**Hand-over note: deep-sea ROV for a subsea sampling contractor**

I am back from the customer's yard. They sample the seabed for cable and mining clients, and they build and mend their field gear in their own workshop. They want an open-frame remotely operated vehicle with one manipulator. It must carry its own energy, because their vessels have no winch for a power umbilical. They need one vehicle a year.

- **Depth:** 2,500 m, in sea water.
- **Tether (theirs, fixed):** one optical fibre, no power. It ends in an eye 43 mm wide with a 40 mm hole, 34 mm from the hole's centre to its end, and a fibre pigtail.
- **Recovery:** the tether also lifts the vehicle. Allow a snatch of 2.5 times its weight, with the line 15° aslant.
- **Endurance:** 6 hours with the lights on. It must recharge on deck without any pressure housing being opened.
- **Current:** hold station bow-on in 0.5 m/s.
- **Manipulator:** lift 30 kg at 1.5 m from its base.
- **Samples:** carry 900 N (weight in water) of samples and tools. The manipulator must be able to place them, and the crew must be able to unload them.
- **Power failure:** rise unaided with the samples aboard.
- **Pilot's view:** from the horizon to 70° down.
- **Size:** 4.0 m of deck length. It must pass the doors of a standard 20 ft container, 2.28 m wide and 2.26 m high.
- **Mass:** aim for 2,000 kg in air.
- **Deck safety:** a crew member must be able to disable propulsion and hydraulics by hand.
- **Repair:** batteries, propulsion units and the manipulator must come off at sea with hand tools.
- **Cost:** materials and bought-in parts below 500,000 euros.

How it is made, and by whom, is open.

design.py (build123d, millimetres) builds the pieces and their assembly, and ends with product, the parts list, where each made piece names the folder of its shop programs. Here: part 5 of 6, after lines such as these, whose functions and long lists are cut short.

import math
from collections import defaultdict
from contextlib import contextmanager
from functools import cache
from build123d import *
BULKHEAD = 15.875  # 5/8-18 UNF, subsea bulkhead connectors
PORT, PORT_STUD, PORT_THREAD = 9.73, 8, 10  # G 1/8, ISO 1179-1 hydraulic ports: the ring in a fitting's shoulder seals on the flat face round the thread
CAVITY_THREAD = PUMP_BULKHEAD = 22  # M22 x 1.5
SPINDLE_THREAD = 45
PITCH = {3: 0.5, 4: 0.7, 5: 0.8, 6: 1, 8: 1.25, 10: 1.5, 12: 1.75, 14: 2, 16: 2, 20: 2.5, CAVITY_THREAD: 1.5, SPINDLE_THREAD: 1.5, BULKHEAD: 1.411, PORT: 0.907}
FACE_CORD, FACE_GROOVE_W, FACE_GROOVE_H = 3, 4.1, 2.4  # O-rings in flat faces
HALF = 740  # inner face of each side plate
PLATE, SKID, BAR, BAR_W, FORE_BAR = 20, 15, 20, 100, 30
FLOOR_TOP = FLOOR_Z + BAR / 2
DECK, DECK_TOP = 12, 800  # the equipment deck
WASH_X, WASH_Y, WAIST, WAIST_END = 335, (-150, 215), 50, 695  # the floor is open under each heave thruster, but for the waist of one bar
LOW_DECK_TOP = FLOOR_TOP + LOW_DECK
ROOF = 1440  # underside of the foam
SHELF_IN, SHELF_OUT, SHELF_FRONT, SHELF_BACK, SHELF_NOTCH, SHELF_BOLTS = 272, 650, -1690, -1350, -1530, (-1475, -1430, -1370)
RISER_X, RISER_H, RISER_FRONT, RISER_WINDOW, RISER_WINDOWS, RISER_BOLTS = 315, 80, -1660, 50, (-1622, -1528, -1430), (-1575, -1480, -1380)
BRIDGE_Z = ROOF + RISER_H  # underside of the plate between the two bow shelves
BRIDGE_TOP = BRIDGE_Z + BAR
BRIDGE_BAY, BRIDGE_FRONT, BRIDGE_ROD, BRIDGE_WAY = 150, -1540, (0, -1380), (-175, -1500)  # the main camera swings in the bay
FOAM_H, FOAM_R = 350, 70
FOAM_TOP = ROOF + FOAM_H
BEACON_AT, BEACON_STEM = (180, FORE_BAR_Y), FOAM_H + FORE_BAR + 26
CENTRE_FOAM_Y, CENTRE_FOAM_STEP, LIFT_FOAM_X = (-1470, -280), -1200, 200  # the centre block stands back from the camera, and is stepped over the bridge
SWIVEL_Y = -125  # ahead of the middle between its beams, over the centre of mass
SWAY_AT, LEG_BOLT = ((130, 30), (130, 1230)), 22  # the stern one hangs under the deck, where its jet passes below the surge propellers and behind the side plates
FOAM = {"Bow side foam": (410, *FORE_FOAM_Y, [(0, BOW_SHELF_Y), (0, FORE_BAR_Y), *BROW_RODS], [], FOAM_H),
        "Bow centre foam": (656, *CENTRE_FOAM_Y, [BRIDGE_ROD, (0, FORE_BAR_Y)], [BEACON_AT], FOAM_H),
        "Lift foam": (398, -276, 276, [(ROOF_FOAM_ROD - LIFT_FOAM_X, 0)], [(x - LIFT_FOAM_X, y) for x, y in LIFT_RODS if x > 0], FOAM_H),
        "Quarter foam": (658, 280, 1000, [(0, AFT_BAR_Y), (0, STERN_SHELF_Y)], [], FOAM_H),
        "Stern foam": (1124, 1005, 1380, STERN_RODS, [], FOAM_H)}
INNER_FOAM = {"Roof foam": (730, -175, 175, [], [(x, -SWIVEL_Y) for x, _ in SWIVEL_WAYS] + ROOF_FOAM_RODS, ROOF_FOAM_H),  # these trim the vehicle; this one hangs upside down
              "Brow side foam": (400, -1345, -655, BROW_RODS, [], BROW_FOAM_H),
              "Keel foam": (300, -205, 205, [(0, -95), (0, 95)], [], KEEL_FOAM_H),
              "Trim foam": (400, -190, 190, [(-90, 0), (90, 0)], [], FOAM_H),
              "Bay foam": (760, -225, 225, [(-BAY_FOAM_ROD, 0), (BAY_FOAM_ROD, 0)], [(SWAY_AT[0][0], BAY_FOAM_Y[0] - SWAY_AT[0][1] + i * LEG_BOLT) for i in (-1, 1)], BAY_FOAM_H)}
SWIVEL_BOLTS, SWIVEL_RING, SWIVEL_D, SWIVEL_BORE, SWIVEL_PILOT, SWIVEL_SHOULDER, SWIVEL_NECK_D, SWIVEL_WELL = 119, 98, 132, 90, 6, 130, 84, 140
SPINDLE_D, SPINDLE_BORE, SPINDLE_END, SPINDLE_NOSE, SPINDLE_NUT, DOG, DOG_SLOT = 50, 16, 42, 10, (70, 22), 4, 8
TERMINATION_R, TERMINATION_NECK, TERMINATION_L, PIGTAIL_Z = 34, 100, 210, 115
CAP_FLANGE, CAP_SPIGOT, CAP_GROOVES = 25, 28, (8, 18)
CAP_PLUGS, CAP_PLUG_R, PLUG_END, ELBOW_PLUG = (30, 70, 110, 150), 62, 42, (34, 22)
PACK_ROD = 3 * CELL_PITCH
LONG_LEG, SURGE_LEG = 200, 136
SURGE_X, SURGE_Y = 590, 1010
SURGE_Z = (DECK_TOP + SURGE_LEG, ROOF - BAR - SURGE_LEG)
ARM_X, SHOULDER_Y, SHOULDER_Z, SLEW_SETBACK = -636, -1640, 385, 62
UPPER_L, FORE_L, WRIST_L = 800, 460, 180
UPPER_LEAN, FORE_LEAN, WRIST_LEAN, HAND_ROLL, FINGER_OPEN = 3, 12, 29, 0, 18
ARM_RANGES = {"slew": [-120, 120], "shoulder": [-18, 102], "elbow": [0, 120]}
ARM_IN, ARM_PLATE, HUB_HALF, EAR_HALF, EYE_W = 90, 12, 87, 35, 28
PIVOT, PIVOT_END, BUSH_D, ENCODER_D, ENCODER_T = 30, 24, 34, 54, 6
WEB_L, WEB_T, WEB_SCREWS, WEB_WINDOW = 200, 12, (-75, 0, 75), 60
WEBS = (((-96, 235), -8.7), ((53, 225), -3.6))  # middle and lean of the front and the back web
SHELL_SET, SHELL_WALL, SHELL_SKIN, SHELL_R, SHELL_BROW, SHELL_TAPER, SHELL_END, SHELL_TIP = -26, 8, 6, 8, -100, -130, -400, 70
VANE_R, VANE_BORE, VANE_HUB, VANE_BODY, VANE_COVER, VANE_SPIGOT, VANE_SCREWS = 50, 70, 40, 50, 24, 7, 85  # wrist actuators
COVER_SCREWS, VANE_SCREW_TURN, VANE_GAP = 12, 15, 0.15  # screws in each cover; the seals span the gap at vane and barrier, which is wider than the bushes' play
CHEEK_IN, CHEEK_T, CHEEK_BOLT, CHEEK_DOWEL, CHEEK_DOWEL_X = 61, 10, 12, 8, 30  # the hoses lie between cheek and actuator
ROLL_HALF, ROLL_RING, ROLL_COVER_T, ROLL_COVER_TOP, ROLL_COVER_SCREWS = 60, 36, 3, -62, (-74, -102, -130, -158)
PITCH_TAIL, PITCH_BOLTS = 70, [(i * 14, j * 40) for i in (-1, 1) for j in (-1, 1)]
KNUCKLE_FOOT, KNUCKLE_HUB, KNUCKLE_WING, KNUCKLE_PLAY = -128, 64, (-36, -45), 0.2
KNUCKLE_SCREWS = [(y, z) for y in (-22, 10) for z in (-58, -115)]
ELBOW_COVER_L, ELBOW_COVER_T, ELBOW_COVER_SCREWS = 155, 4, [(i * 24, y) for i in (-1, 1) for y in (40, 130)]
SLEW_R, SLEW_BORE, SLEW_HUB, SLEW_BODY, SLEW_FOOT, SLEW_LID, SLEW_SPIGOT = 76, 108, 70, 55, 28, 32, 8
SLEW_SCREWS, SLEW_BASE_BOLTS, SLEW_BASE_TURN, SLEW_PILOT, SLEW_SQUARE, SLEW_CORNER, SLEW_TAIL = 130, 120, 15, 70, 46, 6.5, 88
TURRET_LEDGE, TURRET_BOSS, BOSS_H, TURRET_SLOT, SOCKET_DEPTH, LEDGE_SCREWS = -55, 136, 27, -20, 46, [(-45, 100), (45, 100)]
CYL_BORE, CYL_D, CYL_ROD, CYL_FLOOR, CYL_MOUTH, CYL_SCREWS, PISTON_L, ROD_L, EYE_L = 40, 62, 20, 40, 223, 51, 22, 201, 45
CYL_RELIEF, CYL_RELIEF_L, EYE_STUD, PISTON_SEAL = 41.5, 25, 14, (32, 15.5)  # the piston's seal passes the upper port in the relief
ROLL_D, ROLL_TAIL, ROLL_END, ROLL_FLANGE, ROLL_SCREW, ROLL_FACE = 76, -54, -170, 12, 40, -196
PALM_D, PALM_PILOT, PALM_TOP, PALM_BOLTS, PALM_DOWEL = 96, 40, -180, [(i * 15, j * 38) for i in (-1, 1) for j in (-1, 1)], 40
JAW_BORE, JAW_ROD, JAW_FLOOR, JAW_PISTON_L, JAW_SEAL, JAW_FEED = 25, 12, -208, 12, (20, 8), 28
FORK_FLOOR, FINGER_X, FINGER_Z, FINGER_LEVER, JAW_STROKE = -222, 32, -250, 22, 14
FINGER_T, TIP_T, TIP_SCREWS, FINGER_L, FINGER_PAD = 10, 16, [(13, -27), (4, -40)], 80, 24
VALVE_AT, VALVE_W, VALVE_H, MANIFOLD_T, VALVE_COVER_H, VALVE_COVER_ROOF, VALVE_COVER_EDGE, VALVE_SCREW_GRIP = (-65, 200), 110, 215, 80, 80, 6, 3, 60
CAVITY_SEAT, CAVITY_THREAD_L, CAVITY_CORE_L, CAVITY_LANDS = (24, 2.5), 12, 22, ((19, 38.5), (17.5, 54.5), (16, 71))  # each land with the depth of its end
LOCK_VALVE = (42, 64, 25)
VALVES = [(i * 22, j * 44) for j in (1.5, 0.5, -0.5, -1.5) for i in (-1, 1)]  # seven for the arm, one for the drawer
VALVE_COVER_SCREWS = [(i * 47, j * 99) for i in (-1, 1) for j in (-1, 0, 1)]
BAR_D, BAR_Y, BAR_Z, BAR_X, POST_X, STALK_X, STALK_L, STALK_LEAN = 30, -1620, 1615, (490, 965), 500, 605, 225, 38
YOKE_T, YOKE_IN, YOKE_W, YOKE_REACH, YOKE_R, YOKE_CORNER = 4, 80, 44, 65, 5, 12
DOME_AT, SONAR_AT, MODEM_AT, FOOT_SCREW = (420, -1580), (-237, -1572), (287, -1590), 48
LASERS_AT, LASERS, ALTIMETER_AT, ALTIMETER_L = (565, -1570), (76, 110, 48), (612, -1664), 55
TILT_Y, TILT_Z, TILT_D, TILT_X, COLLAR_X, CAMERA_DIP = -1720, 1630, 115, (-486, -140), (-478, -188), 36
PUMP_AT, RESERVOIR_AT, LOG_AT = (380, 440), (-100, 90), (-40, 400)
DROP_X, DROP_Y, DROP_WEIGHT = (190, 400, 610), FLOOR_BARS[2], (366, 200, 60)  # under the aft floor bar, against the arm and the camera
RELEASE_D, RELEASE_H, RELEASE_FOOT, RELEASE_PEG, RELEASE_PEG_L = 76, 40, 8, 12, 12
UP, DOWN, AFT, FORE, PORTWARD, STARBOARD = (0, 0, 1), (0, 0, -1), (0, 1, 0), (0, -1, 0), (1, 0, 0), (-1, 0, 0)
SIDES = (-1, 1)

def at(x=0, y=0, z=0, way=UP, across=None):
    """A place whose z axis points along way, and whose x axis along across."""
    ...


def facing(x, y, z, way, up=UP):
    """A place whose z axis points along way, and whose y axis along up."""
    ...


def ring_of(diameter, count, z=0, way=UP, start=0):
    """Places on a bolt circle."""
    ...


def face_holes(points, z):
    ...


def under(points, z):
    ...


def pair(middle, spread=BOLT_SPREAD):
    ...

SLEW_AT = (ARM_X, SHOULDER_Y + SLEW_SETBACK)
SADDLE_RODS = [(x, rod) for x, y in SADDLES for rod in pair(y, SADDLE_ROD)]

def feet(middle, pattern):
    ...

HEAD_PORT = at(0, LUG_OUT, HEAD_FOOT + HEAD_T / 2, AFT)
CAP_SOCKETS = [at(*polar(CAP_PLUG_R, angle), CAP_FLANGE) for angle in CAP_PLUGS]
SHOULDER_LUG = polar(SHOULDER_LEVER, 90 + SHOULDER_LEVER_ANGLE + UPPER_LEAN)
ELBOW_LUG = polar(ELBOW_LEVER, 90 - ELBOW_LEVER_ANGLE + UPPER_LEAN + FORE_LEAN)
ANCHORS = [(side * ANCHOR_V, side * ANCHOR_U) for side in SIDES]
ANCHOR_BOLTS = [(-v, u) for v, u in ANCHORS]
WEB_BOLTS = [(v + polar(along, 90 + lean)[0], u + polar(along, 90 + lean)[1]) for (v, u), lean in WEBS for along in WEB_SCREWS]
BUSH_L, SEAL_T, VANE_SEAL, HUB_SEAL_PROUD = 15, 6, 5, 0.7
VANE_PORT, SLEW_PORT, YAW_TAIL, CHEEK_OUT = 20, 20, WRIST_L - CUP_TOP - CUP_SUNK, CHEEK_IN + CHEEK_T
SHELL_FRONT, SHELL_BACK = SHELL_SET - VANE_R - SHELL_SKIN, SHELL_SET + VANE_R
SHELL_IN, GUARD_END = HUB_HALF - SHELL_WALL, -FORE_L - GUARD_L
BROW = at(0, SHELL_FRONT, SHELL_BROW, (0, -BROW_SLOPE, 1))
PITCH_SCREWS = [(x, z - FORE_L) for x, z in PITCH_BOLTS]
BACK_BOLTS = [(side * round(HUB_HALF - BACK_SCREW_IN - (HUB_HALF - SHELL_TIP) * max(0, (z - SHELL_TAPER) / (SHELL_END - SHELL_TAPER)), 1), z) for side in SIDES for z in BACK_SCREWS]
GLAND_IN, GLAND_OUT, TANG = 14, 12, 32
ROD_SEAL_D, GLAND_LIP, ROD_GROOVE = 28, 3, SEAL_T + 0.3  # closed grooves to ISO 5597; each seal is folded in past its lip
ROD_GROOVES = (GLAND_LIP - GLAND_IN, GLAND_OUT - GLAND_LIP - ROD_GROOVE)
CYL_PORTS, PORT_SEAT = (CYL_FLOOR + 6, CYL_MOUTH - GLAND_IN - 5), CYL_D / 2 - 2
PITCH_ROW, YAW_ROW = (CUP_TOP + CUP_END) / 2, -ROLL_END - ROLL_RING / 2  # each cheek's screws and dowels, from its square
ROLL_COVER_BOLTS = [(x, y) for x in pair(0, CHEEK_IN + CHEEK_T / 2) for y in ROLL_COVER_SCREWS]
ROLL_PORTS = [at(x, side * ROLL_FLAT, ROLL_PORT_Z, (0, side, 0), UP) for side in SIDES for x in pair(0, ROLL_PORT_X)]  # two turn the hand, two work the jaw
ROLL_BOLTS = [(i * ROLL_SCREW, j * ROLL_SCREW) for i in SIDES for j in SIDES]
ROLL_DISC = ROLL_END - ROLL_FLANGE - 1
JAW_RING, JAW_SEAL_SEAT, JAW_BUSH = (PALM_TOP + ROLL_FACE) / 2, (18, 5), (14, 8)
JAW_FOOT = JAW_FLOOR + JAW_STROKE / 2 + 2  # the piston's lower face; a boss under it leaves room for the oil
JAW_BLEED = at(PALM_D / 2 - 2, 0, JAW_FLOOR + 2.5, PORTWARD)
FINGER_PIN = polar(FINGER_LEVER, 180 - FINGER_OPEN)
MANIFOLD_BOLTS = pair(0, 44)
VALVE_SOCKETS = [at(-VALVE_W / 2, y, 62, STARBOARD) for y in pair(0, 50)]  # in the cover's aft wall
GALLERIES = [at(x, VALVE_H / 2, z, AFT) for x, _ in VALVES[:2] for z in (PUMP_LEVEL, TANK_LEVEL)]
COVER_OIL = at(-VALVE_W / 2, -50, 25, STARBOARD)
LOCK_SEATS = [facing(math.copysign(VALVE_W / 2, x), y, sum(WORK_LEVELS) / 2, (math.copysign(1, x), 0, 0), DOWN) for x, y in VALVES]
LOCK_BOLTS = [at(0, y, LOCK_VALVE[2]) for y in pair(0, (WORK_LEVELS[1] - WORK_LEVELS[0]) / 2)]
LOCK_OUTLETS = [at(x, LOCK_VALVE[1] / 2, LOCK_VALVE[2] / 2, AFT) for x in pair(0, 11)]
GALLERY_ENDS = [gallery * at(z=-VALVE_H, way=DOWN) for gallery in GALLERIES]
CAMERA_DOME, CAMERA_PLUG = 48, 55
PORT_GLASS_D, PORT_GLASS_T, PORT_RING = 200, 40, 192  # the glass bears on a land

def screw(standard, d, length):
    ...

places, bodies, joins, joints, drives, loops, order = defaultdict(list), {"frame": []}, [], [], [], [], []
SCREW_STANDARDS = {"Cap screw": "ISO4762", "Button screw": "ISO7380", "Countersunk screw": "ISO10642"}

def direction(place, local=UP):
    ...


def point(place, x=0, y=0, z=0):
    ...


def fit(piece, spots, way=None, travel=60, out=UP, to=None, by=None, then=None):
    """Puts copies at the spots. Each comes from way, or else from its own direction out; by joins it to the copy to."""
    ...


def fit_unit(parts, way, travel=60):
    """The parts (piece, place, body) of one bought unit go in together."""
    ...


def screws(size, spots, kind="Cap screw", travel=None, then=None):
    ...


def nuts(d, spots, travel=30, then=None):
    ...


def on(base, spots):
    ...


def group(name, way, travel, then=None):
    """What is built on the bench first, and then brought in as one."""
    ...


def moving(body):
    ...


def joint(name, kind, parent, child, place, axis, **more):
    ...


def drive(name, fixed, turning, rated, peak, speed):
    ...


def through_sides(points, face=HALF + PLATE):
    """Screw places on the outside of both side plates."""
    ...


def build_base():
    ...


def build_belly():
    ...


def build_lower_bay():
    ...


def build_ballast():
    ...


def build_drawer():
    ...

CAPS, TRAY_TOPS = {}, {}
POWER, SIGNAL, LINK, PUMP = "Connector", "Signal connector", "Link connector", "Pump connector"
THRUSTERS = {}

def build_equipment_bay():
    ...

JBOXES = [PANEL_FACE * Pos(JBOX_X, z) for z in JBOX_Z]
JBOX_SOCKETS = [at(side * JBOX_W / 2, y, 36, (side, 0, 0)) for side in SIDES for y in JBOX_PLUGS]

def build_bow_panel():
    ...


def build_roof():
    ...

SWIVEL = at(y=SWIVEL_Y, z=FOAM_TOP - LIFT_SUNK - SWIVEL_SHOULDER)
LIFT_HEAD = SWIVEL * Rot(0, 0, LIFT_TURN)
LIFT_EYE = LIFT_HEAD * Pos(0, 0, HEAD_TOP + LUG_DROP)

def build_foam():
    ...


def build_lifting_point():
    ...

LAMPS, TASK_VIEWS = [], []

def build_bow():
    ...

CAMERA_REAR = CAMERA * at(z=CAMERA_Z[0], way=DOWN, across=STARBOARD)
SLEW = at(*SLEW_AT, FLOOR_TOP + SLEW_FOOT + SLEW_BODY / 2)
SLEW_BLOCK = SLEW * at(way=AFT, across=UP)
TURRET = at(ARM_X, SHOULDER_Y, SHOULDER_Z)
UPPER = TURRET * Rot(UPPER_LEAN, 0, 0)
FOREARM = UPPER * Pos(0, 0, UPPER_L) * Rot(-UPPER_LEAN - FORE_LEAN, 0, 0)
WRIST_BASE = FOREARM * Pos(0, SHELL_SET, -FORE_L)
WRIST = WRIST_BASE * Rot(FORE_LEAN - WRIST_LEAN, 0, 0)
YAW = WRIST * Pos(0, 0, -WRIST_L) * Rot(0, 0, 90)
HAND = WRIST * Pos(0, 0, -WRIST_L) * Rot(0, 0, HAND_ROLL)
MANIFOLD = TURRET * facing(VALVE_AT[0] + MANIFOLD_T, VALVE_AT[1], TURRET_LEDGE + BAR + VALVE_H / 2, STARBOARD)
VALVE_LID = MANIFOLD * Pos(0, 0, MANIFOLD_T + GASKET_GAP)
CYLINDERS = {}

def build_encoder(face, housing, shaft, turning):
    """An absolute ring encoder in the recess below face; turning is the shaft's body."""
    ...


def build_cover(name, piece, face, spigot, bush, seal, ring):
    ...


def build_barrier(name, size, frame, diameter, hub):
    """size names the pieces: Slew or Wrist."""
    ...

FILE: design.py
def build_slew():
    body = fit("Slew body", SLEW_BLOCK)
    build_barrier("slew", "Slew", SLEW_BLOCK, SLEW_BORE, SLEW_HUB)
    fit("Hose fitting", [SLEW_BLOCK * Pos(0, y, SLEW_TAIL) for y in pair(0, SLEW_PORT)], travel=20)
    with group("slew rotor", UP, 100), moving("turret"):
        shaft = fit("Slew shaft", SLEW)
        fit("Slew vane seal", SLEW * at(way=FORE, across=UP), travel=30)
    foot, lid = (SLEW * at(z=side * SLEW_BODY / 2, way=(0, 0, side), across=(side, 0, 0)) for side in SIDES)
    base = build_cover("slew foot", "Slew foot", foot, SLEW_SPIGOT, "Slew foot bush", "Slew seal", "Slew corner seal")
    build_cover("slew lid", "Slew lid", lid, SLEW_SPIGOT, "Slew bush", "Slew seal", "Slew corner seal")
    screws("M10x30", [spot for face in (foot, lid) for spot in on(face, ring_of(SLEW_SCREWS, COVER_SCREWS, 16))])
    build_encoder(foot * Pos(0, 0, SLEW_FOOT), base, shaft, "turret")
    fit("Slew washer", lid * Pos(0, 0, SLEW_LID))
    joint("slew", "hinge", "frame", "turret", SLEW, UP, range=ARM_RANGES["slew"])
    drive("slew", body, shaft, 500, 610, 40)  # 33 cm3 a radian at 170 and 207 bar, less a tenth for the seals
    return shaft


def build_bushes(hub, frame, half):
    """In the turret or the knuckle, with their outer ends half from the middle."""
    fit("Pivot bush", [frame * at(side * (half - BUSH_L), way=(side, 0, 0)) for side in SIDES], to=hub, by="press")


def build_pivot(hub, frame):
    """Pin, encoder and thrust washers of the shoulder or the elbow; the pin belongs to the upper arm."""
    faces = [frame * at(side * HUB_HALF, way=(side, 0, 0)) for side in SIDES]
    with moving("upper arm"):
        pin = fit("Pivot pin", frame * at(way=PORTWARD), travel=200)
    build_encoder(faces[1], hub, pin, "upper arm")
    fit("Thrust washer", [face * Pos(0, 0, 0.25) for face in faces])


# each cylinder: its anchor, the link that carries its lug, and the lug on that link
LINKAGES = {"shoulder": (ANCHORS[0], TURRET, SHOULDER_LUG), "elbow": (ANCHORS[1], FOREARM, ELBOW_LUG)}


# at 170 and 207 bar, less seal friction: the shoulder lifts with the full bore, the elbow with the rod side
LIFTING_FORCE = {"shoulder": (20500, 25000), "elbow": (15400, 18700)}


def cylinder_span(name, angle=0):
    """From anchor to lug, as seen from the upper arm, with the joint turned by angle."""
    (v, u), link, lug = LINKAGES[name]
    start = (UPPER * Pos(0, v, UPPER_L / 2 + u)).position
    return start, (link * Rot(-angle, 0, 0) * Pos(0, *lug)).position - start


def stroke(name, angle):
    """How far a cylinder's rod moves for a turn of its joint."""
    return round(cylinder_span(name, angle)[1].length - cylinder_span(name)[1].length, 1)


def build_cylinder(name, lug, lever):
    start, span = cylinder_span(name)
    frame, length = at(*start, tuple(span.normalized())), span.length
    CYLINDERS[name] = frame
    piston, mouth = frame * Pos(0, 0, length - EYE_L - ROD_L), frame * Pos(0, 0, CYL_MOUTH)
    with group(name + " cylinder", direction(frame), 60):
        with moving(name + " barrel"):
            barrel = fit("Cylinder barrel", frame)
            fit("Eye bush", frame * at(-12.5, way=PORTWARD), to=barrel, by="press")
            fit("Hose fitting", [frame * at(PORT_SEAT, 0, z, PORTWARD) for z in CYL_PORTS], travel=20)
        with group(name + " piston", direction(frame), 200), moving(name + " rod"):
            piston_rod = fit("Piston rod", piston)
            fit("Piston seal", piston * Pos(0, 0, PISTON_L / 2), out=DOWN, travel=20)
        with moving(name + " barrel"):
            with group(name + " gland", direction(frame), 200):
                fit("Cylinder gland", mouth)
                fit("Rod seal", mouth * at(z=ROD_GROOVES[0] + ROD_GROOVE, way=DOWN), travel=20)
                fit("Rod seal", mouth * Pos(0, 0, ROD_GROOVES[1]), travel=20)
                fit("Gland O-ring", mouth * Pos(0, 0, -6), out=DOWN, travel=20)
            screws("M5x20", on(mouth, ring_of(CYL_SCREWS, 6, GLAND_OUT, start=30)))
        with moving(name + " rod"):
            fit("Rod eye", frame * Pos(0, 0, length), travel=25)
    fit("Anchor pin", frame * at(way=PORTWARD), travel=200)
    joint(name + " anchor", "hinge", "upper arm", name + " barrel", frame, PORTWARD)
    joint(name + " stroke", "slide", name + " barrel", name + " rod", frame, UP, range=sorted(stroke(name, angle) for angle in ARM_RANGES[name]))
    loops.append({"between": [name + " rod", lever], "at": lug, "axis": list(PORTWARD)})
    drive(name + " stroke", barrel, piston_rod, *LIFTING_FORCE[name], 50)


def build_lug_pin(lug):
    fit("Shoulder screw", at(lug[0] + EAR_HALF, *lug[1:], PORTWARD), travel=95)
    nuts(16, [at(lug[0] - EAR_HALF, *lug[1:], STARBOARD)])

def build_vane_actuator(name, piece, frame, output, tail, turning, fitting="Hose fitting"):
    """A wrist actuator about the x axis of frame; output is the frame of the link that it turns."""
    body = fit(piece, frame)
    build_barrier(name, "Wrist", frame, VANE_BORE, VANE_HUB)
    fit(fitting, [frame * Pos(0, y, tail) for y in pair(0, VANE_PORT)], travel=20)
    rotor = output * at(way=PORTWARD)
    with group(name + " rotor", direction(rotor), 150), moving(turning):
        shaft = fit("Wrist shaft", rotor)
        fit("Wrist vane seal", rotor * at(way=FORE, across=UP), travel=30)
    for side in SIDES:
        face = frame * at(side * VANE_BODY / 2, way=(side, 0, 0), across=(0, side, 0))
        cover = build_cover(f"{name} cover {side + 2}", "Wrist cover", face, VANE_SPIGOT, "Pivot bush", "Shaft seal", "Wrist corner seal")
        screws("M6x25", on(face, ring_of(VANE_SCREWS, COVER_SCREWS, 15, start=VANE_SCREW_TURN)))  # 5.6 kN on the worst at 207 bar: 0.6 of yield
    build_encoder(face * Pos(0, 0, VANE_COVER), cover, shaft, turning)
    drive(name, body, shaft, 225, 275, 60)  # 15 cm3 a radian at 170 and 207 bar, less a tenth for the seals
    return shaft


def build_cheek(piece, output, side, shaft):
    face = output * facing(side * CHEEK_IN, 0, 0, (side, 0, 0))
    name = fit(piece, face, to=shaft, by="press")
    fit("Axis cap", face * Pos(0, 0, CHEEK_T))
    screws("M10x25", [face * Pos(0, 0, CHEEK_T + 8)], "Button screw")
    return name, face


def fasten_cheeks(row, *cheeks):
    """Dowels take the torque, screws hold the cheeks on."""
    for name, face in cheeks:
        fit("Cheek dowel", [face * Pos(x, -row, -10) for x in pair(0, CHEEK_DOWEL_X)], travel=25, to=name, by="press")
        screws("M8x25", [face * Pos(x, -row, CHEEK_T) for x in pair(0, CHEEK_BOLT)], "Button screw")


def build_fingers():
    with group("jaw", direction(HAND, DOWN), 60):
        with moving("jaw"):
            fit("Jaw crosshead", HAND * at(z=FINGER_Z, way=FORE))
        for k in (1, 2):
            finger = HAND * Rot(0, 0, 180 * k) * Pos(FINGER_X, 0, FINGER_Z) * Rot(0, -FINGER_OPEN, 0) * at(way=FORE)
            with moving(f"finger {k}"):
                first = fit("Finger plate", finger * Pos(0, 0, TIP_T / 2))
                fit("Finger tip", finger * Pos(0, 0, -TIP_T / 2), out=DOWN)
                second = fit("Finger plate", finger * Pos(0, 0, -TIP_T / 2 - FINGER_T), out=DOWN)
                screws("M5x45", on(finger, face_holes(TIP_SCREWS, TIP_T / 2 + FINGER_T)))
                nuts(5, on(finger, under(TIP_SCREWS, -TIP_T / 2 - FINGER_T)))
                pin = fit("Lever pin", finger * Pos(*FINGER_PIN, -TIP_T / 2 - FINGER_T), to=first, by="press")
                joins.append([pin, second, "press"])
            joint(f"finger {k}", "hinge", "hand", f"finger {k}", finger, UP, range=[-FINGER_OPEN, FINGER_OPEN + 1])
            loops.append({"between": ["jaw", f"finger {k}"], "type": "slot", "at": point(finger, *FINGER_PIN), "axis": direction(finger), "along": direction(HAND, PORTWARD)})


ROLL = YAW * Rot(0, 0, -90)


def build_hand():
    rear, tip = direction(HAND), direction(HAND, DOWN)
    fit("Roll body", ROLL)
    drive("wrist roll", *fit_unit([("Roll actuator", ROLL), ("Roll output", HAND, "hand")], tip, 130), 155, 190, 200)  # at 170 and 207 bar
    screws("M8x25", on(ROLL, under(ROLL_BOLTS, ROLL_END - ROLL_FLANGE)))
    fit("Banjo fitting", on(ROLL, ROLL_PORTS), travel=20)
    with moving("hand"):
        with group("gripper", tip, 60):
            palm = fit("Palm", HAND)
            fit("Jaw bush", HAND * Pos(0, 0, JAW_FLOOR - JAW_SEAL_SEAT[1] - JAW_BUSH[1]), tip, to=palm, by="press")
            fit("Jaw rod seal", HAND * Pos(0, 0, JAW_FLOOR - JAW_SEAL_SEAT[1]), rear, to=palm, by="press")
            with group("jaw piston", rear, 60), moving("jaw"):
                piston = fit("Jaw piston", HAND)
                fit("Jaw piston seal", HAND * Pos(0, 0, JAW_FOOT + JAW_PISTON_L / 2), travel=20)
            build_fingers()
            with moving("jaw"):
                screws("M8x40", [HAND * at(z=FINGER_Z - 9, way=DOWN)], travel=110)
            fit("Finger pin", [HAND * at(x, -30, FINGER_Z, AFT) for x in pair(0, FINGER_X)], travel=65, to=palm, by="press")
            fit("Cheek dowel", [HAND * Pos(0, y, ROLL_FACE - 10) for y in pair(0, PALM_DOWEL)], travel=25, to=palm, by="press")
            fit("Port plug", HAND * JAW_BLEED, travel=20)
            fit("Jaw O-ring", HAND * Pos(0, 0, JAW_RING), travel=15)
            fit("Feed O-ring", HAND * Pos(JAW_FEED, 0, ROLL_FACE - 0.6), travel=25)
        screws("M8x35", on(HAND, under(PALM_BOLTS, FORK_FLOOR)), travel=60)
    drive("jaw", palm, piston, 6000, 7400, 7)  # shutting, less the seals: 0.95 kN on the pads; the sea and the compensated oil balance at any depth


def build_forearm():
    shell = fit("Forearm shell", FOREARM)
    with group("wrist", direction(FOREARM, DOWN), 150):
        pitch = build_vane_actuator("wrist pitch", "Pitch body", WRIST_BASE, WRIST, PITCH_TAIL, "wrist")
        with moving("wrist"):
            first = build_cheek("Wrist cheek", WRIST, -1, pitch)
            with group("yaw actuator", direction(WRIST, DOWN), 60):
                yaw = build_vane_actuator("wrist yaw", "Yaw body", YAW, YAW, YAW_TAIL, "roll unit", "Banjo fitting")
            fasten_cheeks(PITCH_ROW, first, build_cheek("Wrist cheek", WRIST, 1, pitch))
        with moving("roll unit"):
            first = build_cheek("Yaw cheek", YAW, -1, yaw)
            with group("hand", direction(YAW, DOWN), 130):
                build_hand()
            fasten_cheeks(YAW_ROW, first, build_cheek("Yaw cheek", YAW, 1, yaw))
            covers = [ROLL * facing(side * ROLL_HALF, 0, 0, (side, 0, 0)) for side in SIDES]
            fit("Roll cover", covers)
            screws("M4x10", [spot for cover in covers for spot in on(cover, face_holes(ROLL_COVER_BOLTS, ROLL_COVER_T))])
    screws("M8x16", [FOREARM * at(x, SHELL_FRONT, z, FORE) for x, z in PITCH_SCREWS], "Button screw")
    back = FOREARM * facing(0, SHELL_BACK, 0, AFT)
    fit("Forearm back", back)
    screws("M4x16", on(back, face_holes(BACK_BOLTS, SHELL_SKIN)))
    screws("M8x16", on(back, face_holes(PITCH_SCREWS, SHELL_SKIN)), "Button screw")
    return shell


def build_elbow(lug):
    """The knuckle is pinned to the rod first; the forearm then slides up over it."""
    with group("knuckle", FORE, 250):
        build_bushes(fit("Elbow knuckle", FOREARM), FOREARM, SHELL_IN - KNUCKLE_PLAY - 0.5)
    build_lug_pin(lug)
    with group("forearm", direction(FOREARM, DOWN), 240):
        shell = build_forearm()
    screws("M8x20", on(FOREARM, through_sides(KNUCKLE_SCREWS, HUB_HALF)), "Countersunk screw")
    fit("Elbow cover", FOREARM * BROW)
    screws("M5x12", on(FOREARM * BROW, face_holes(ELBOW_COVER_SCREWS, ELBOW_COVER_T)), "Countersunk screw")
    build_pivot(shell, FOREARM)


def build_valve_pack():
    ledge = TURRET * Pos(0, 0, TURRET_LEDGE)
    with group("valve pack", UP, 60):
        fit("Valve manifold", MANIFOLD)
        fit("Cartridge valve", on(MANIFOLD, face_holes(VALVES, MANIFOLD_T)))
        locks = on(MANIFOLD, LOCK_SEATS)
        fit("Lock valve", locks, travel=30)
        fit("Banjo bolt", [bolt for lock in locks for bolt in on(lock, LOCK_BOLTS)], travel=40)
        fit("Hose fitting", [outlet for lock in locks for outlet in on(lock, LOCK_OUTLETS)] + on(MANIFOLD, GALLERIES), travel=20)
        fit("Port plug", on(MANIFOLD, GALLERY_ENDS), travel=20)
        fit("Anode", MANIFOLD * at(way=DOWN))  # the steel braid of the hoses bonds each actuator to it
        screws("M10x30", [MANIFOLD * at(z=-18, way=DOWN)])
        fit("Valve gasket", MANIFOLD * Pos(0, 0, MANIFOLD_T), travel=80)
        fit("Valve cover", VALVE_LID, travel=80)
        screws("M5x70", on(VALVE_LID, face_holes(VALVE_COVER_SCREWS, VALVE_SCREW_GRIP)))
        for piece, socket in zip(("Valve connector", SIGNAL), VALVE_SOCKETS):
            fit(piece, VALVE_LID * socket)
        fit("Hose fitting", VALVE_LID * COVER_OIL, travel=20)
        fit("Valve bracket", ledge, DOWN)
        screws("M8x30", on(ledge, under([(VALVE_AT[0] + MANIFOLD_T / 2, VALVE_AT[1] + along) for along in MANIFOLD_BOLTS], 0)))
    screws("M10x35", on(ledge, face_holes(LEDGE_SCREWS, BAR)))


def build_arm():
    shoulder_lug, elbow_lug = point(TURRET, 0, *SHOULDER_LUG), point(FOREARM, 0, *ELBOW_LUG)
    with group("arm", UP, 100):
        slew_shaft = build_slew()
        with moving("turret"):
            turret = fit("Turret", TURRET, to=slew_shaft, by="press")
            screws("M16x40", [TURRET * Pos(0, SLEW_SETBACK, TURRET_LEDGE)])
            build_valve_pack()
            build_bushes(turret, TURRET, HUB_HALF - ENCODER_T)
            build_pivot(turret, TURRET)
        with group("cylinders", FORE, 250), moving("upper arm"):
            fit("Anchor block", UPPER * Pos(0, 0, UPPER_L / 2))
            build_cylinder("shoulder", shoulder_lug, "turret")
            build_cylinder("elbow", elbow_lug, "forearm")
        with moving("turret"):
            build_lug_pin(shoulder_lug)
        with moving("forearm"):
            build_elbow(elbow_lug)
        with moving("upper arm"):
            fit("Upper arm plate", UPPER * at(-ARM_IN - ARM_PLATE, way=PORTWARD), STARBOARD)
            fit("Upper arm web", [UPPER * Pos(0, v, u) * Rot(lean, 0, 0) * at(0, WEB_T / 2, 0, FORE) for (v, u), lean in WEBS], PORTWARD)
            fit("Upper arm plate", UPPER * at(ARM_IN, way=PORTWARD))
            outside = lambda points, rise=0: on(UPPER, through_sides(points, ARM_IN + ARM_PLATE + rise))
            screws("M12x30", outside(feet((0, UPPER_L / 2), ANCHOR_BOLTS)))
            screws("M6x25", outside(WEB_BOLTS), "Button screw")
            fit("Axis cap", outside([(0, 0), (0, UPPER_L)]))
            screws("M10x25", outside([(0, 0), (0, UPPER_L)], 8), "Button screw")
    screws("M12x35", on(Pos(*SLEW_AT), ring_of(SLEW_BASE_BOLTS, 6, FLOOR_TOP - BAR, DOWN, SLEW_BASE_TURN)))
    bend = WRIST_LEAN - FORE_LEAN
    joint("shoulder", "hinge", "turret", "upper arm", UPPER, PORTWARD, range=ARM_RANGES["shoulder"])
    joint("elbow", "hinge", "upper arm", "forearm", FOREARM, STARBOARD, range=ARM_RANGES["elbow"])
    joint("wrist pitch", "hinge", "forearm", "wrist", WRIST, STARBOARD, range=[-90 - bend, 90 - bend], after={"elbow stroke": stroke("elbow", 60)})  # the hand folds back only once the elbow is open
    joint("wrist yaw", "hinge", "wrist", "roll unit", YAW, PORTWARD, range=[-90, 90])
    joint("wrist roll", "hinge", "roll unit", "hand", HAND, DOWN)
    joint("jaw", "slide", "hand", "jaw", HAND, DOWN, range=[round(-FINGER_PIN[1], 2), JAW_STROKE / 2])


def build_vehicle():
    for stage in (build_base, build_lower_bay, build_drawer, build_equipment_bay, build_belly, build_bow_panel, build_arm, build_roof, build_foam, build_lifting_point, build_bow, build_ballast):
        stage()


def copies(piece, shape):
    return [place * shape for place in places[piece]]


def screw_copies(piece):
    kind, size = piece.rsplit(" M", 1)
    return copies(piece, screw(SCREW_STANDARDS[kind], *map(int, size.split("x"))))


# ================================================================ materials and bought parts
MILD_STEEL, CHROME = "mild steel S235", "chrome"
ALU, ALU_SHEET, STAINLESS, TITANIUM, ACETAL, BRONZE = "aluminium 6061-T6", "aluminium 5052-H32", "stainless steel 316", "titanium grade 2", "acetal (POM)", "phosphor bronze"
BLACK, OLIVE, BRIGHT, ORANGE, BLACK_PLASTIC, STEEL = "#15181a anodised aluminium", "#2c3a34 anodised aluminium", "aluminium", "#f2600c paint", "black plastic", "stainless steel"
MADE = {
    (ALU, "#15181a paint"): ["Side plate", "Skid"],
    (ALU, BLACK): ["Bow tube", "Bow gusset", "Bow floor", "Track bar", "Floor bar", "Lower deck", "Deck beam", "Equipment deck", "Bow panel", "Fore roof bar", "Aft roof bar",
                   "Waisted bar", "Stern shelf", "Bow bridge", "Pod", "Surge pod", "Pod nose", "Surge strut", "Long strut", "Strut cap", "Drawer deck", "Drawer bearer",
                   "Floor rib", "Arm rib", "Stern brace", "Lift beam", "Steady beam", "Junction box", "Lid frame", "Bar stay", "Camera cradle", "Slew body", "Slew lid", "Slew foot"],
    (ALU, OLIVE): ["Turret", "Upper arm plate", "Upper arm web", "Anchor block", "Elbow knuckle", "Forearm shell", "Forearm back", "Cylinder barrel", "Pitch body", "Yaw body", "Wrist cover", "Wrist cheek",
                   "Yaw cheek", "Roll cover", "Elbow cover", "Axis cap", "Roll body", "Palm", "Finger plate", "Valve bracket", "Valve manifold", "Valve cover"],
    (ALU, BRIGHT): ["Bow shelf", "Port bow shelf", "Bow riser", "Drawer track", "Track bracket", "Drawer rail", "Drawer rim", "Light bar", "Port light bar", "Lamp stalk",
                    "Bar post", "Bar plate", "Bar cap", "Lamp bracket", "Tilt collar", "Inner tilt collar", "Tilt rail", "Bearing plate", "Tray foot", "Electronics tray", "Tray shoe"],
    (ALU_SHEET, BRIGHT): ["Yoke"],
    (STAINLESS, STEEL): ["Foam washer", "Propeller shaft", "Slew shaft", "Wrist shaft", "Pivot pin", "Anchor pin", "Jaw piston", "Jaw crosshead", "Finger tip"],
    (STAINLESS, CHROME): ["Piston rod"],
    (TITANIUM, "dark grey titanium"): ["Lift plate", "Lift lug", "Lift pin", "Swivel foot", "Swivel body", "Swivel spindle", "Housing tube", "Blind cap", "Connector cap", "Pump cap"],
    (ALU, "#23282b anodised aluminium"): ["Camera barrel", "Camera back", "Camera hood"],
    (BRONZE, "bronze"): ["Slew barrier", "Wrist barrier", "Cylinder gland"],
    (ACETAL, BLACK_PLASTIC): ["Drawer stop", "Slew washer", "Thrust washer"],
    ("HDPE", BLACK_PLASTIC): ["Saddle", "Slide block", "Runner", "Belly plate"],
    ("foam", ORANGE): [*FOAM, "Starboard lift foam"],
    ("foam", "#15181a paint"): list(INNER_FOAM),
    ("PVC", "#9fc4c8 plastic"): ["Corer tube", "Corer foot", "Corer collar"],
    ("PP", "white plastic"): ["Marker"],
    ("PA12", BLACK_PLASTIC): ["Propeller", "Duct"],
    ("acrylic", "clear"): ["Junction lid"],
    ("rubber NBR", "black rubber"): ["Junction gasket", "Valve gasket", "Port gasket"],
    ("FR4", "green plastic"): ["Stop board", "Valve board"],
    (MILD_STEEL, "dark grey paint"): ["Drop weight"],
}


def thread(male, d, start, end):
    return {"male": male, "d": d, "pitch": PITCH[d], "from": list(start), "to": list(end)}


def stud(d, start, end):
    return [thread(True, d, (0, 0, start), (0, 0, end))]


def unit(name, grams, finish=BLACK, material=ALU, **more):
    return {"bought": name, "grams": grams, "finish": finish, "material": material, **more}


def seal(name, grams):
    return unit(name, grams, "black rubber", "rubber NBR")


def bush(size, grams):
    return unit(f"wrapped bronze bush {size}, PTFE lined", grams, "bronze", BRONZE)


def fastener(name):
    return {"bought": name, "finish": STEEL, "material": STAINLESS}


TRUNNIONS = [thread(False, 6, (side * YOKE_IN / 2, 0, 0), (side * (YOKE_IN / 2 - 12), 0, 0)) for side in SIDES]
LAMP, TASK_CAMERA, SONAR = "subsea LED lamp 24 V 100 W, 6000 m", "subsea colour camera 12 V 3 W, 4000 m", "scanning sonar 24 V 10 W, 4000 m"
THRUSTER_MOTOR, ENCODER = "frameless brushless motor 85 x 60, 48 V 750 W, 8 N m in oil, with Hall sensors", "potted absolute magnetic ring encoder 54 x 30 x 6, 12 bit, 5 V"
TILT_UNIT, RAM = "oil-filled subsea rotary actuator with its own compensator, brushless motor 24 V 40 W with strain wave gear and encoder, 60 N m", "double-acting hydraulic cylinder 25/16 x 500 with foot mounts and 70 bar relief valve"
ROLL_UNIT = "subsea gerotor roll motor 76 x 142, endless, 70 cm3, 190 N m at 207 bar, bearings for 560 N m of tilt, with two-way rotary union for the jaw and absolute encoder"
FORJ, THRUST_BEARING = "pressure-compensated fibre-optic rotary joint, one channel, with drive dog and pigtails", "thrust ball bearing 51210, stainless"
RACK = "blind-mate rack connector half with floating contacts, 8 power contacts 100 A and 48 signal contacts 6 A"
PLUG, SIGNAL_PLUG = "titanium bulkhead connector 5/8-18 with keyed plug, 3 power contacts 600 V 60 A and 4 signal contacts", "titanium bulkhead connector 5/8-18 with keyed plug, 12 contacts 300 V 6 A"


def bulkhead(name, finish="black rubber"):
    return unit(name, 75, finish, TITANIUM, threads=stud(BULKHEAD, 0, -12))


BOUGHT = {
    "Anode": unit("zinc disc anode 64 mm", 350, "zinc", "zinc"),
    "Pump unit": unit("oil-filled hydraulic power unit 48 V 3 kW, 7 l/min at 207 bar, with filter and relief valve", 26000),
    "Oil reservoir": unit("spring-loaded compensated reservoir 8 l, 0.5 bar", 16000, BLACK_PLASTIC, ACETAL),
    "Compensator": unit("spring-loaded oil compensator 3 l, 0.35 bar", 6500, BLACK_PLASTIC, ACETAL),
    "Doppler log": unit("Doppler velocity log with depth gauge 24 V 8 W, 3000 m", 6000),
    "Ballast release": unit("subsea ballast release, permanent magnet 76 mm, 2.5 kN, cancelled by a 24 V 20 W pulse, with backup cell and dive timer", 1200, STEEL, "stainless steel 430"),
    "Drawer ram": unit(RAM, 2600),
    "Drawer ram rod": unit(RAM, 1000, "chrome", STAINLESS, threads=stud(10, 0, -20)),
    "Black crate": unit("milk crate 330 x 300 x 260", 1100, BLACK_PLASTIC, "HDPE"),
    "Red crate": unit("milk crate 480 x 330 x 280", 1600, "#5a1616 plastic", "HDPE"),
    "Housing O-ring": seal("ORING 179.5x4", 9), "Camera O-ring": seal("ORING 143.5x4", 7), "Pod O-ring": seal("ORING 84.7x2", 1),
    "Slew corner seal": seal("square-section seal ring 101.4 x 3.4 x 3.5", 5), "Wrist corner seal": seal("square-section seal ring 63.4 x 3.4 x 3.5", 3), "Gland O-ring": seal("ORING 38.2x2", 0.5),  # 90 Shore
    "Feed O-ring": seal("ORING 7x2", 0.1), "Jaw O-ring": seal("ORING 36.7x2", 0.5),  # 90 Shore
    "Piston seal": seal("compact piston seal 40 x 32 x 15.5 with back-up and guide rings", 8), "Jaw piston seal": seal("compact piston seal 25 x 20 x 8 with back-up and guide rings", 2),
    "Port O-ring": seal(f"ORING {PORT_RING}x{FACE_CORD}", 5), "Swivel O-ring": seal(f"ORING {SWIVEL_RING}x{FACE_CORD}", 3),
    "Connector": bulkhead(PLUG), "Red connector": bulkhead(PLUG, "#d8321e plastic"),
    "Signal connector": bulkhead(SIGNAL_PLUG), "Red signal connector": bulkhead(SIGNAL_PLUG, "#d8321e plastic"),
    "Elbow connector": bulkhead("titanium bulkhead connector 5/8-18 with keyed right-angle plug, 12 contacts 300 V 6 A"),
    "Link connector": bulkhead("titanium bulkhead connector 5/8-18 with keyed plug, 16 contacts 300 V 6 A"),
    "Pump connector": unit("titanium bulkhead connector M22 x 1.5 with keyed plug, 3 power contacts 600 V 100 A and 5 signal contacts", 150, "#d8321e plastic", TITANIUM, threads=stud(PUMP_BULKHEAD, 0, -12)),
    "Rack plug": unit(RACK + ", male", 300, BLACK_PLASTIC, "PBT-GF30"), "Rack socket": unit(RACK + ", female", 350, BLACK_PLASTIC, "PBT-GF30"),
    "Valve connector": bulkhead("titanium dry-mate miniature bulkhead connector 5/8-18 with keyed plug, 24 contacts 300 V 3 A"),
    "Shorting plug": bulkhead("titanium bulkhead connector 5/8-18 with shorting plug, 2 contacts 300 V 6 A", "#d8321e plastic"),
    "Fibre penetrator": bulkhead("titanium optical bulkhead feed-through 5/8-18 with dry-mate plug, one single-mode fibre, 600 bar"),
    "Relief valve": bulkhead("titanium housing relief valve 5/8-18, opens at 0.7 bar from inside, holds 600 bar from outside, with bleed screw and vacuum port", "dark grey titanium"),
    "Battery module": unit("lithium-ion battery module 14S8P, 51.8 V 1.5 kWh, with thermistors", 7000, "#2f6fb0 plastic", "PC"),
    "Battery manager": unit("battery protection unit 14S with contactor, current sensor, 50 A fuse on the bus output, 25 A fuses on two switched outputs, CAN and leak probe", 900, "green plastic", "PC"),
    "Computer": unit("fanless control computer 12 V 25 W with CAN and RS-485", 1200),
    "Network switch": unit("Ethernet switch with fibre and video multiplexer 12 V 15 W", 700),
    "Fibre gyro": unit("fibre-optic gyro unit 12 V 8 W", 900),
    "Contactor block": unit("two contactors 48 V 200 A, 24 V coils, with fuses and ground-fault monitor", 1500),
    "Converter 24 V": unit("DC-DC converter 48 V to 24 V 1000 W", 1100, BRIGHT),
    "Converter 12 V": unit("DC-DC converter 48 V to 12 V 150 W", 500, BRIGHT),
    "Pump drive": unit("brushless motor drive 48 V 100 A", 900, BRIGHT),
    "Board spacer": unit("nylon spacer 3.2 x 6 x 8", 0.2, "white plastic", "PA6"),
    "Load switch": unit("pressure-tolerant solid-state load switch 24 V 40 A, 16 outputs of 6 A with electronic fuses, RS-485 and enable input", 350, "#c9b037 plastic", "PA6"),
    "Leak probe": unit("leak probe, two contacts in a sponge", 5, "blue plastic", "PA6"),
    "Gap pad": unit("thermal gap pad 165 x 40 x 2, 3 W/mK, faced with slip film", 35, "#8c94a0 plastic", "silicone"),
    "Thruster stator": unit(THRUSTER_MOTOR, 1500, "copper", "steel DC01"),
    "Thruster rotor": unit(THRUSTER_MOTOR, 750, "steel", "steel DC01"),
    "Thruster drive": unit("pressure-tolerant brushless drive 48 V 25 A with CAN", 60, "green plastic", "FR4"),
    "Thruster bearing inner": {"bought": "BEARING 6203"}, "Thruster bearing outer": {"bought": "BEARING 6203"},
    "Propeller seal": seal("shaft lip seal 17 x 30 x 7", 6), "Shaft seal": seal("rotary shaft and hub seal 30 x 40 x 6.7", 4), "Slew seal": seal("rotary shaft and hub seal 60 x 70 x 6.7", 8),
    "Slew vane seal": seal("vane seal 39 x 19 x 5", 1.5), "Wrist vane seal": seal("vane seal 36 x 15 x 5", 1.3),
    "Slew hub cord": seal("seal cord 5 x 31.6", 0.8), "Wrist hub cord": seal("seal cord 5 x 28.6", 0.7),
    "Rod seal": seal("rod seal 20 x 28 x 6", 2), "Jaw rod seal": seal("rod seal 12 x 18 x 5", 1), "Swivel seal": seal("shaft lip seal 50 x 62 x 7", 11),
    "Pivot bush": bush("30 x 34 x 15", 25), "Slew bush": bush("60 x 65 x 30", 120), "Slew foot bush": bush("60 x 65 x 20", 80),
    "Eye bush": bush("20 x 23 x 25", 21), "Swivel bush": bush("50 x 55 x 20", 68), "Jaw bush": bush("12 x 14 x 8", 3),
    "Swivel washer": unit("bronze thrust washer 52 x 78 x 1.5", 35, "bronze", BRONZE),
    "Spindle nut": unit("precision lock nut M45 x 1.5 with three locking pads, stainless, 200 kN", 330, STEEL, STAINLESS, threads=[thread(False, SPINDLE_THREAD, (0, 0, 0), (0, 0, -SPINDLE_NUT[1]))]),
    "Encoder ring": unit(ENCODER, 15, BLACK_PLASTIC, "PA6"), "Encoder magnet": unit(ENCODER, 12, "steel", STAINLESS),
    "Hose fitting": unit("hose fitting G 1/8 with face seal ring, ISO 1179-2", 18, STEEL, STAINLESS, threads=stud(PORT, 0, -PORT_STUD)),
    "Banjo fitting": unit("banjo hose fitting G 1/8 with hollow bolt and seal rings", 35, STEEL, STAINLESS, threads=stud(PORT, 0, -PORT_STUD)),
    "Banjo bolt": unit("hollow bolt G 1/8 x 33 with seal rings", 18, STEEL, STAINLESS, threads=stud(PORT, -LOCK_VALVE[2], -LOCK_VALVE[2] - PORT_STUD)),
    "Lock valve": unit("dual pilot-operated check valve with 230 bar reliefs, poppet seats, banjo mount, G 1/8", 230,
                       threads=[thread(False, PORT, point(outlet), point(outlet, z=-PORT_THREAD)) for outlet in LOCK_OUTLETS]),
    "Port plug": unit("screw plug G 1/8 with face seal ring, ISO 1179-2", 8, STEEL, STAINLESS, threads=stud(PORT, 0, -PORT_STUD)),
    "Cartridge valve": unit("proportional 4/3 cartridge valve M22 x 1.5 with O-rings and back-up rings, A and B to tank at rest, 24 V 0.4 A", 300, "steel", STAINLESS, threads=stud(CAVITY_THREAD, -CAVITY_SEAT[1], -10.5)),
    "Rod eye": unit("rod end 20 mm in 17-4 PH with lined bush, M14 stud, 60 kN", 340, STEEL, STAINLESS, threads=stud(EYE_STUD, -EYE_L, -EYE_L - 18)),
    "Shoulder screw": unit("shoulder screw ISO 7379 20 x 70, M16", 270, STEEL, STAINLESS, threads=stud(16, 0.3 - 2 * EAR_HALF, -2 * EAR_HALF - 20)),
    "Roll actuator": unit(ROLL_UNIT, 3400, "#2c3a34 paint", STAINLESS, threads=[thread(False, PORT, point(port), point(port, z=-PORT_THREAD)) for port in ROLL_PORTS]),
    "Roll output": unit(ROLL_UNIT, 2100, "#2c3a34 paint", STAINLESS, threads=[thread(False, 8, (x, y, ROLL_FACE), (x, y, ROLL_DISC)) for x, y in PALM_BOLTS]),
    "Rotary joint": unit(FORJ, 150, STEEL, STAINLESS, threads=stud(BULKHEAD, 0, -12)), "Rotary joint rotor": unit(FORJ, 15, STEEL, STAINLESS),
    "Thrust bearing shaft washer": unit(THRUST_BEARING, 150, "steel", "stainless steel 420"), "Thrust bearing seat": unit(THRUST_BEARING, 230, "steel", "stainless steel 420"),
    # The tether's last 100 m carry an aramid armour, 20 mm over the jacket, that breaks at 200 kN: 8 times the vehicle's weight, 3.5 times a snatch of 2.5 g
    "Tether termination": unit("potted titanium grade 5 termination for a 20 mm armoured lifting tether with 8.2 mm core, eye with lined 40 mm bush, fibre pigtail, 200 kN", 2400, "yellow plastic", TITANIUM),
    "Beacon": unit("acoustic transponder and modem 24 V 20 W with backup cell, M20 stem", 2200, threads=stud(20, -FOAM_H - 20, -BEACON_STEM)),
    "Lamp": unit(LAMP, 700, "#3d4345 anodised aluminium", threads=TRUNNIONS), "Lamp window": unit(LAMP, 30, "clear", "glass"),
    "Task camera": unit(TASK_CAMERA, 900, threads=TRUNNIONS), "Task camera port": unit(TASK_CAMERA, 120, "clear", "glass"),
    "Panoramic camera": unit("subsea panoramic HD dome camera 12 V 4 W", 450),
    "Optical modem": unit("optical modem 24 V 30 W", 2600, threads=[thread(False, 6, (0, y, 0), (0, y, 12)) for y in pair(0, FOOT_SCREW)]),
    "Laser scaler": unit("subsea twin laser scaler 12 V 1 W, beams 40 apart", 650, threads=[thread(False, 6, (0, y, 0), (0, y, 12)) for y in pair(0, LEG_BOLT)]),
    "Altimeter": unit("miniature echo sounder 24 V 2 W, 500 kHz", 120, threads=[thread(False, 6, (0, 0, 0), (0, 0, 12))]),
    "Sonar": unit(SONAR, 1300), "Sonar head": unit(SONAR, 400, "#c8d2d0 plastic", "PA6"),
    "Tilt drive": unit(TILT_UNIT, 6000), "Tilt output": unit(TILT_UNIT, 350, STEEL, STAINLESS),
    "Camera head": unit("three-view stereo HD camera block 12 V 18 W", 1400),
    "Port glass": unit("optical glass dome port 200 mm, 3000 m", 2700, "clear", "glass"),
    "Band clamp": unit("worm-drive band clamp 250 mm", 90, STEEL, STAINLESS), "Corer band": unit("worm-drive band clamp 125 mm", 50, STEEL, STAINLESS),
    "Pack rod": fastener("ROD M8x545"), "Saddle rod": fastener("ROD M12x590"), "Bay rod": fastener("ROD M12x280"), "Lift rod": fastener("ROD M16x520"),
    "Brow rod": fastener("ROD M12x525"), "Bridge rod": fastener("ROD M12x290"),
    "Foam rod": fastener("ROD M12x390"), "Roof rod": fastener("ROD M12x615"), "Keel rod": fastener("ROD M12x670"),
    "Drive pin": fastener("ISO2338 4x30"), "Lever pin": fastener("ISO2338 6x36"), "Finger pin": fastener("ISO2338 8x60"),
    "Barrier pin": fastener("ISO2338 6x50"), "Cheek dowel": fastener("ISO2338 8x20"), "Beacon nut": fastener("ISO4032 M20"),
    "Washer M6": fastener("ISO7089 M6"), "Washer M8": fastener("ISO7089 M8"), "Washer M12": fastener("ISO7089 M12"),
}


def piece_list():
    pieces = {name: {"folder": name.lower().replace(" ", "_"), "material": material, "finish": finish} for (material, finish), names in MADE.items() for name in names}
    for cap in ("Connector cap", "Pump cap"):
        pieces[cap]["threads"] = [thread(False, 8, (x, 0, -CAP_SPIGOT), (x, 0, 14 - CAP_SPIGOT)) for x in pair(0, PACK_ROD)]
    pieces["Equipment deck"]["threads"] = [thread(False, 12, (x, y, DECK), (x, y, 0)) for x, y in SADDLE_RODS]
    for name in places:
        kind, _, size = name.rpartition(" ")
        if kind in SCREW_STANDARDS or kind == "Nut":
            pieces[name] = fastener(f"{SCREW_STANDARDS.get(kind, 'ISO7040')} {size}")
    return pieces | BOUGHT


# ================================================================ cables and hoses
SHEATH, AMBER, WIRE, RETURN = "black rubber", "#c9a62e plastic", "red plastic", "blue plastic"

def cable(d, finish, *stops, ease=160):
    """A run through corners, each rounded as far as its legs allow.

    A stop is a point (a fourth figure limits its radius), a place (a plug that the run leaves or enters along z), or the name of the body that carries what follows.
    """
    body, corners = "frame", []
    for stop in stops:
        if isinstance(stop, str):
            body = stop
        elif isinstance(stop, Location):
            stub = [(body, stop.position, ease), (body, (stop * Pos(0, 0, 4 * d)).position, ease)]
            corners += stub[::-1] if corners else stub
        else:
            corners.append((body, Vector(*tuple(stop)[:3]), (*stop, ease)[3]))
    corners = [here for before, here, after in zip([None] + corners, corners, corners[1:] + [None])
               if not (before and after) or (here[1] - before[1]).cross(after[1] - here[1]).length > 0.02 * (here[1] - before[1]).length * (after[1] - here[1]).length]
    legs = [after - here for (_, here, _), (_, after, _) in zip(corners, corners[1:])]
    turns = [0] + [math.tan(math.radians(before.get_angle(after)) / 2) for before, after in zip(legs, legs[1:])] + [0]
    radii = [leg.length / (start + end or 1) for leg, start, end in zip(legs, turns, turns[1:])]
    reaches = [0] + [turn * min(corner[2], before, after) for turn, corner, before, after in zip(turns[1:], corners[1:], radii, radii[1:])] + [0]
    through = []
    for k, leg in enumerate(legs):
        way = leg.normalized()
        for (body, corner, _), reach in ((corners[k], reaches[k]), (corners[k + 1], -reaches[k + 1])):
            spot = corner + way * reach
            if not through or (spot - Vector(through[-1][1])).length > 1:
                through.append([body, [round(v, 1) for v in spot], [round(v, 3) for v in way]])
    return {"d": d, "finish": finish, "through": through}


def plug(socket):
    return socket * Pos(0, 0, PLUG_END)


def stem(socket):
    """The inner end of a bulkhead connector."""
    return socket * at(z=-12, way=DOWN)


def cap_plug(housing, k, front=1):
    return plug(CAPS[housing][front] * CAP_SOCKETS[k])


def box_plug(box, k):
    return plug(JBOXES[box] * JBOX_SOCKETS[k])


def tail(unit):
    return unit * at(z=-58, way=DOWN)


def nipple(port):
    return port * Pos(0, 0, 12)


BEAM_WAY = (420, 675)  # a window of the aft deck beam


def power_cables():
    """Each battery feeds two thrusters and the bus; its fourth socket is for charging"""
    heave_riser = lambda side: [(side * 418, 143, 1700), (side * (HALF - LONG_LEG), 0, 1700)]
    low, high = SURGE_Z
    thrusters = [("lower fore", 0, "stern sway", [(480, 540, 900), (430, 640, BEAM_WAY[1]), (BEAM_WAY[0], 1050, BEAM_WAY[1]), (430, SWAY_AT[1][1], DECK_TOP - DECK - LONG_LEG)]),
                 ("lower fore", 3, "midships sway", [(460, 30, 1000)]),
                 ("lower aft", 0, "lower starboard surge", [(-520, 640, low + 20), (-SURGE_X, 720, low)]),
                 ("lower aft", 3, "upper starboard surge", [(-490, 720, 1100), (-SURGE_X, 700, 1170), (-SURGE_X, 700, high)]),
                 ("upper fore", 3, "port heave", [(440, 240, 1200), (418, 143, 1200), *heave_riser(1)]),
                 ("upper fore", 2, "starboard heave", [(450, 205, 1245), (-380, 205, 1245), (-418, 143, 1245), *heave_riser(-1)]),
                 ("upper aft", 0, "upper port surge", [(520, 740, high - 20), (SURGE_X, 760, high)]),
                 ("upper aft", 3, "lower port surge", [(490, 630, 1140), (SURGE_X, 700, 1060), (SURGE_X, 700, low)])]
    runs = [cable(10, SHEATH, cap_plug(f"{battery} battery", k), *way, plug(THRUSTERS[name] * at(z=-128, way=DOWN))) for battery, k, name, way in thrusters]
    for battery, k, socket, lane in (("lower fore", 2, 0, 490), ("upper fore", 1, 1, 510), ("upper aft", 2, 2, 530)):
        start, end = cap_plug(f"{battery} battery", k), cap_plug("power housing", socket, 0)
        runs.append(cable(14, SHEATH, start, (lane, start.position.Y - 120, 1090), (lane, -200, 1060), (lane - 190, end.position.Y, 1080), end))
    return runs + [
        cable(14, SHEATH, cap_plug("lower aft battery", 1), (-520, 450, 1080), (-690, -180, 1100), cap_plug("power housing", 3)),
        cable(18, SHEATH, cap_plug("power housing", 2), (-722, -290, 1000), (-715, -150, 480), (-620, 150, 480), (80, 180, 480), (90, 330, 260), at(PUMP_AT[0] - 200, PUMP_AT[1], LOW_DECK_TOP + 95, STARBOARD)),
        cable(12, SHEATH, cap_plug("power housing", 3, 0), (300, -520, 1120), (300, -520, 1040), cap_plug("control housing", 3, 0)),
        cable(14, SHEATH, cap_plug("power housing", 0), (-690, -586, 1190), box_plug(1, 1)),
        cable(10, SHEATH, cap_plug("power housing", 1), (-705, -520, 1100), (-660, -586, 940), box_plug(0, 2))]


UNDER_SHELF, UNDER_BRIDGE, RISER_WAY = ROOF - BAR - 21, BRIDGE_Z - 12, (RISER_WINDOWS[1], ROOF + RISER_H / 2)


def to_bow(lane):
    """Up past the brow block, and forward side by side under the centre foam to its step."""
    x = -270 + 8 * lane
    return [(x, -740, 1228), (x, -850, ROOF - 12, 60), (x, CENTRE_FOAM_STEP - 30, ROOF - 12, 50)]


def to_port(lane, x):
    """On from there, across the bow in the foam's step."""
    y = CENTRE_FOAM_STEP - 60 - 8 * (15 - lane)
    return [*to_bow(lane), (-200 + 8 * lane, y, UNDER_BRIDGE, 50), (x, y, UNDER_BRIDGE, 50)]


def through_riser(side, lane, k):
    """Out by a riser's window, and along the shelf behind the light bar's post."""
    y, z = RISER_WAY[0] + 9 * (k % 2) - 5, RISER_WAY[1] + 9 * (k // 2) - 5
    inside = to_port(lane, 250 + 8 * k) if side > 0 else [*to_bow(lane), (-270 + 8 * lane, SHELF_BACK + 30, z)]
    return [*inside, (inside[-1][0], y, z, 25)], y, z


def signal_cables():
    way_x, way_y = BRIDGE_WAY
    lead = CAMERA_REAR * at(ELBOW_PLUG[0], CAMERA_PLUG, CAMERA_DOME + ELBOW_PLUG[1], PORTWARD)
    up_bridge = lambda lane, x: [*to_bow(lane), (x, way_y + 90, ROOF + 20), (x, way_y, ROOF + 20, 35)]
    under_port_shelf = lambda lane, x, y: [*to_port(lane, 210), (235, y, UNDER_SHELF, 50), (x, y, UNDER_SHELF, 40)]
    runs = [
        cable(8, SHEATH, cap_plug("control housing", 0), (-680, -540, 900), (-620, -586, 850), box_plug(0, 1)),
        cable(8, SHEATH, cap_plug("control housing", 1), (-670, -586, 1040), box_plug(1, 0)),
        # the main camera's lead rises beside the tilt axis, and its loop has the slack for the whole range
        cable(8, SHEATH, cap_plug("control housing", 2), (-700, -540, 1225), (-620, -720, 1230), *up_bridge(6, way_x + 6), (way_x + 6, way_y, 1600), (-160, -1610, 1640), (-170, -1630, 1740),
              "camera", point(lead, z=130), lead),
        cable(8, SHEATH, cap_plug("control housing", 3), (-725, -460, 1200), (-660, -720, 1215), *to_port(12, 230), (240, -1380, ROOF - BAR - 80), (MODEM_AT[0], -1450, ROOF - BAR - 80),
              at(MODEM_AT[0], MODEM_AT[1] + 60, ROOF - BAR - 80, AFT)),
        cable(4, SHEATH, cap_plug("control housing", 1, 0), (235, -300, 1150), (120, -190, 1172), (0, SWIVEL_Y, 1172, 14), SWIVEL * at(z=-BAR, way=DOWN)),
        cable(8, SHEATH, cap_plug("control housing", 0, 0), (300, -300, 520), (LOG_AT[0], LOG_AT[1] - 120, 470), (*LOG_AT, 470), at(*LOG_AT, LOW_DECK_TOP + 190)),
        cable(8, SHEATH, cap_plug("control housing", 2, 0), (270, -620, 1000), (*BEACON_AT, 1200), at(*BEACON_AT, FOAM_TOP - BEACON_STEM, DOWN)),
        cable(4, SHEATH, "swivel", plug(LIFT_HEAD * HEAD_PORT), point(LIFT_HEAD * HEAD_PORT, z=66), point(LIFT_EYE, 0, 108, -10), "termination", point(LIFT_EYE, 0, 100, PIGTAIL_Z),
              LIFT_EYE * at(0, TERMINATION_R + 7, PIGTAIL_Z, AFT)),
        cable(20, "#d9d52a plastic", "termination", LIFT_EYE * Pos(0, 0, TERMINATION_L), "frame", (0, SWIVEL_Y, 2400), (650, -120, 2400), (1830, -300, 1960), (2300, -300, 1905), ease=900)]
    for k, x in enumerate(DROP_X):
        lane, low = 242 + 7 * k, FLOOR_TOP - BAR - RELEASE_H / 2
        runs.append(cable(6, SHEATH, cap_plug("control housing", 0, 0), (lane, -400, 520), (lane, -400, LOW_DECK_TOP + 12, 40), (lane, 0, LOW_DECK_TOP + 12), (WASH_X + 40 + 7 * k, 60, LOW_DECK_TOP + 12),
                          (WASH_X + 60 + 7 * k, 130, low), (WASH_X + 60 + 7 * k, 250 + 7 * k, low, 40), (x, 280 + 7 * k, low, 40), at(x, DROP_Y - RELEASE_D / 2, low, FORE)))
    for lane, view in enumerate(TASK_VIEWS, 7):
        runs.append(cable(7, SHEATH, box_plug(1, 4), (-120, -690, 1215), *to_port(lane, view.position.X - 20 * (lane - 7) + 55 * (8 - lane)), point(tail(view), z=13), point(tail(view))))
    starboard_dome, port_dome = (at(side * (DOME_AT[0] - 34), DOME_AT[1], UNDER_SHELF, (-side, 0, 0)) for side in SIDES)
    for way in ([*to_bow(-1), (-300, SHELF_BACK + 20, UNDER_SHELF), (-345, -1450, UNDER_SHELF), (-345, DOME_AT[1], UNDER_SHELF), starboard_dome],
                [*under_port_shelf(13, 360, -1420), (360, DOME_AT[1], UNDER_SHELF), port_dome],
                [*under_port_shelf(14, LASERS_AT[0], -1440), at(LASERS_AT[0], LASERS_AT[1] + LASERS[1] / 2, UNDER_SHELF, AFT)],
                [*under_port_shelf(15, ALTIMETER_AT[0], -1432), at(ALTIMETER_AT[0], ALTIMETER_AT[1] + 20, UNDER_SHELF, AFT)],
                [*up_bridge(5, way_x - 7), (way_x - 7, way_y, BRIDGE_TOP + 60), at(SONAR_AT[0] + 20, SONAR_AT[1] + 26.3, BRIDGE_TOP + 60, (0.6, 0.8, 0), UP)]):
        runs.append(cable(6, SHEATH, box_plug(1, 3), (-130, -690, 1205), *way))
    way, y, z = through_riser(-1, 3, 3)
    return runs + [cable(7, SHEATH, box_plug(1, 3), (-130, -690, 1205), *way, (-570, y, z), (-590, -1620, 1570), (-580, TILT_Y, TILT_Z - 20), at(TILT_X[0] - 30, TILT_Y, TILT_Z, STARBOARD))]


def lamp_cables():
    """Three leads leave each plug as one moulding; they arch over the light bar."""
    runs = []
    arches = [[(640, -1535, 1530)], [(630, -1535, 1600), (685, -1560, 1720), (675, -1560, 1900), (STALK_X, -1650, 1925)], [(650, -1535, 1620), (760, -1570, 1800), (930, -1570, 1790)]]
    for side, socket, lamps, riser_x, lanes in zip(SIDES, (2, 5), (LAMPS[:3], LAMPS[3:]), (-600, -120), (0, 9)):
        for k, (lamp, arch) in enumerate(zip(lamps, arches)):
            way, y, z = through_riser(side, lanes + k, k)
            runs.append(cable(7, SHEATH, box_plug(1, socket), (riser_x + 8 * k, -700, 1225), *way, (side * (arch[0][0] - 20 - 50 * (k == 0)), y, z, 50), *[(side * x, y, z) for x, y, z in arch], tail(lamp)))
    return runs


# the slack loop round the arm's base, from the turret to the frame
LOOP = [(-900, -1340, 450), (-985, -1480, 410), (-985, -1700, 350), (-860, -1830, 315), (-640, -1850, 265), (-490, -1720, 215), (-500, -1450, 195)]
LOOP_BEND = 300


def in_loop(out, rise):
    """The loop's corners for one strand of the bundle."""
    corners = [(*Vector(x, y, z + rise) + Vector(x - SLEW_AT[0], y - SLEW_AT[1]).normalized() * out, LOOP_BEND) for x, y, z in LOOP]
    return [*corners[:2], "frame", *corners[2:]]


def valve_port(valve, k):
    return nipple(MANIFOLD * LOCK_SEATS[valve] * LOCK_OUTLETS[k])


def encoder_lead(face, way):
    return at(face - 2.5, way=way) * Pos(0, 0, ENCODER_D / 2)
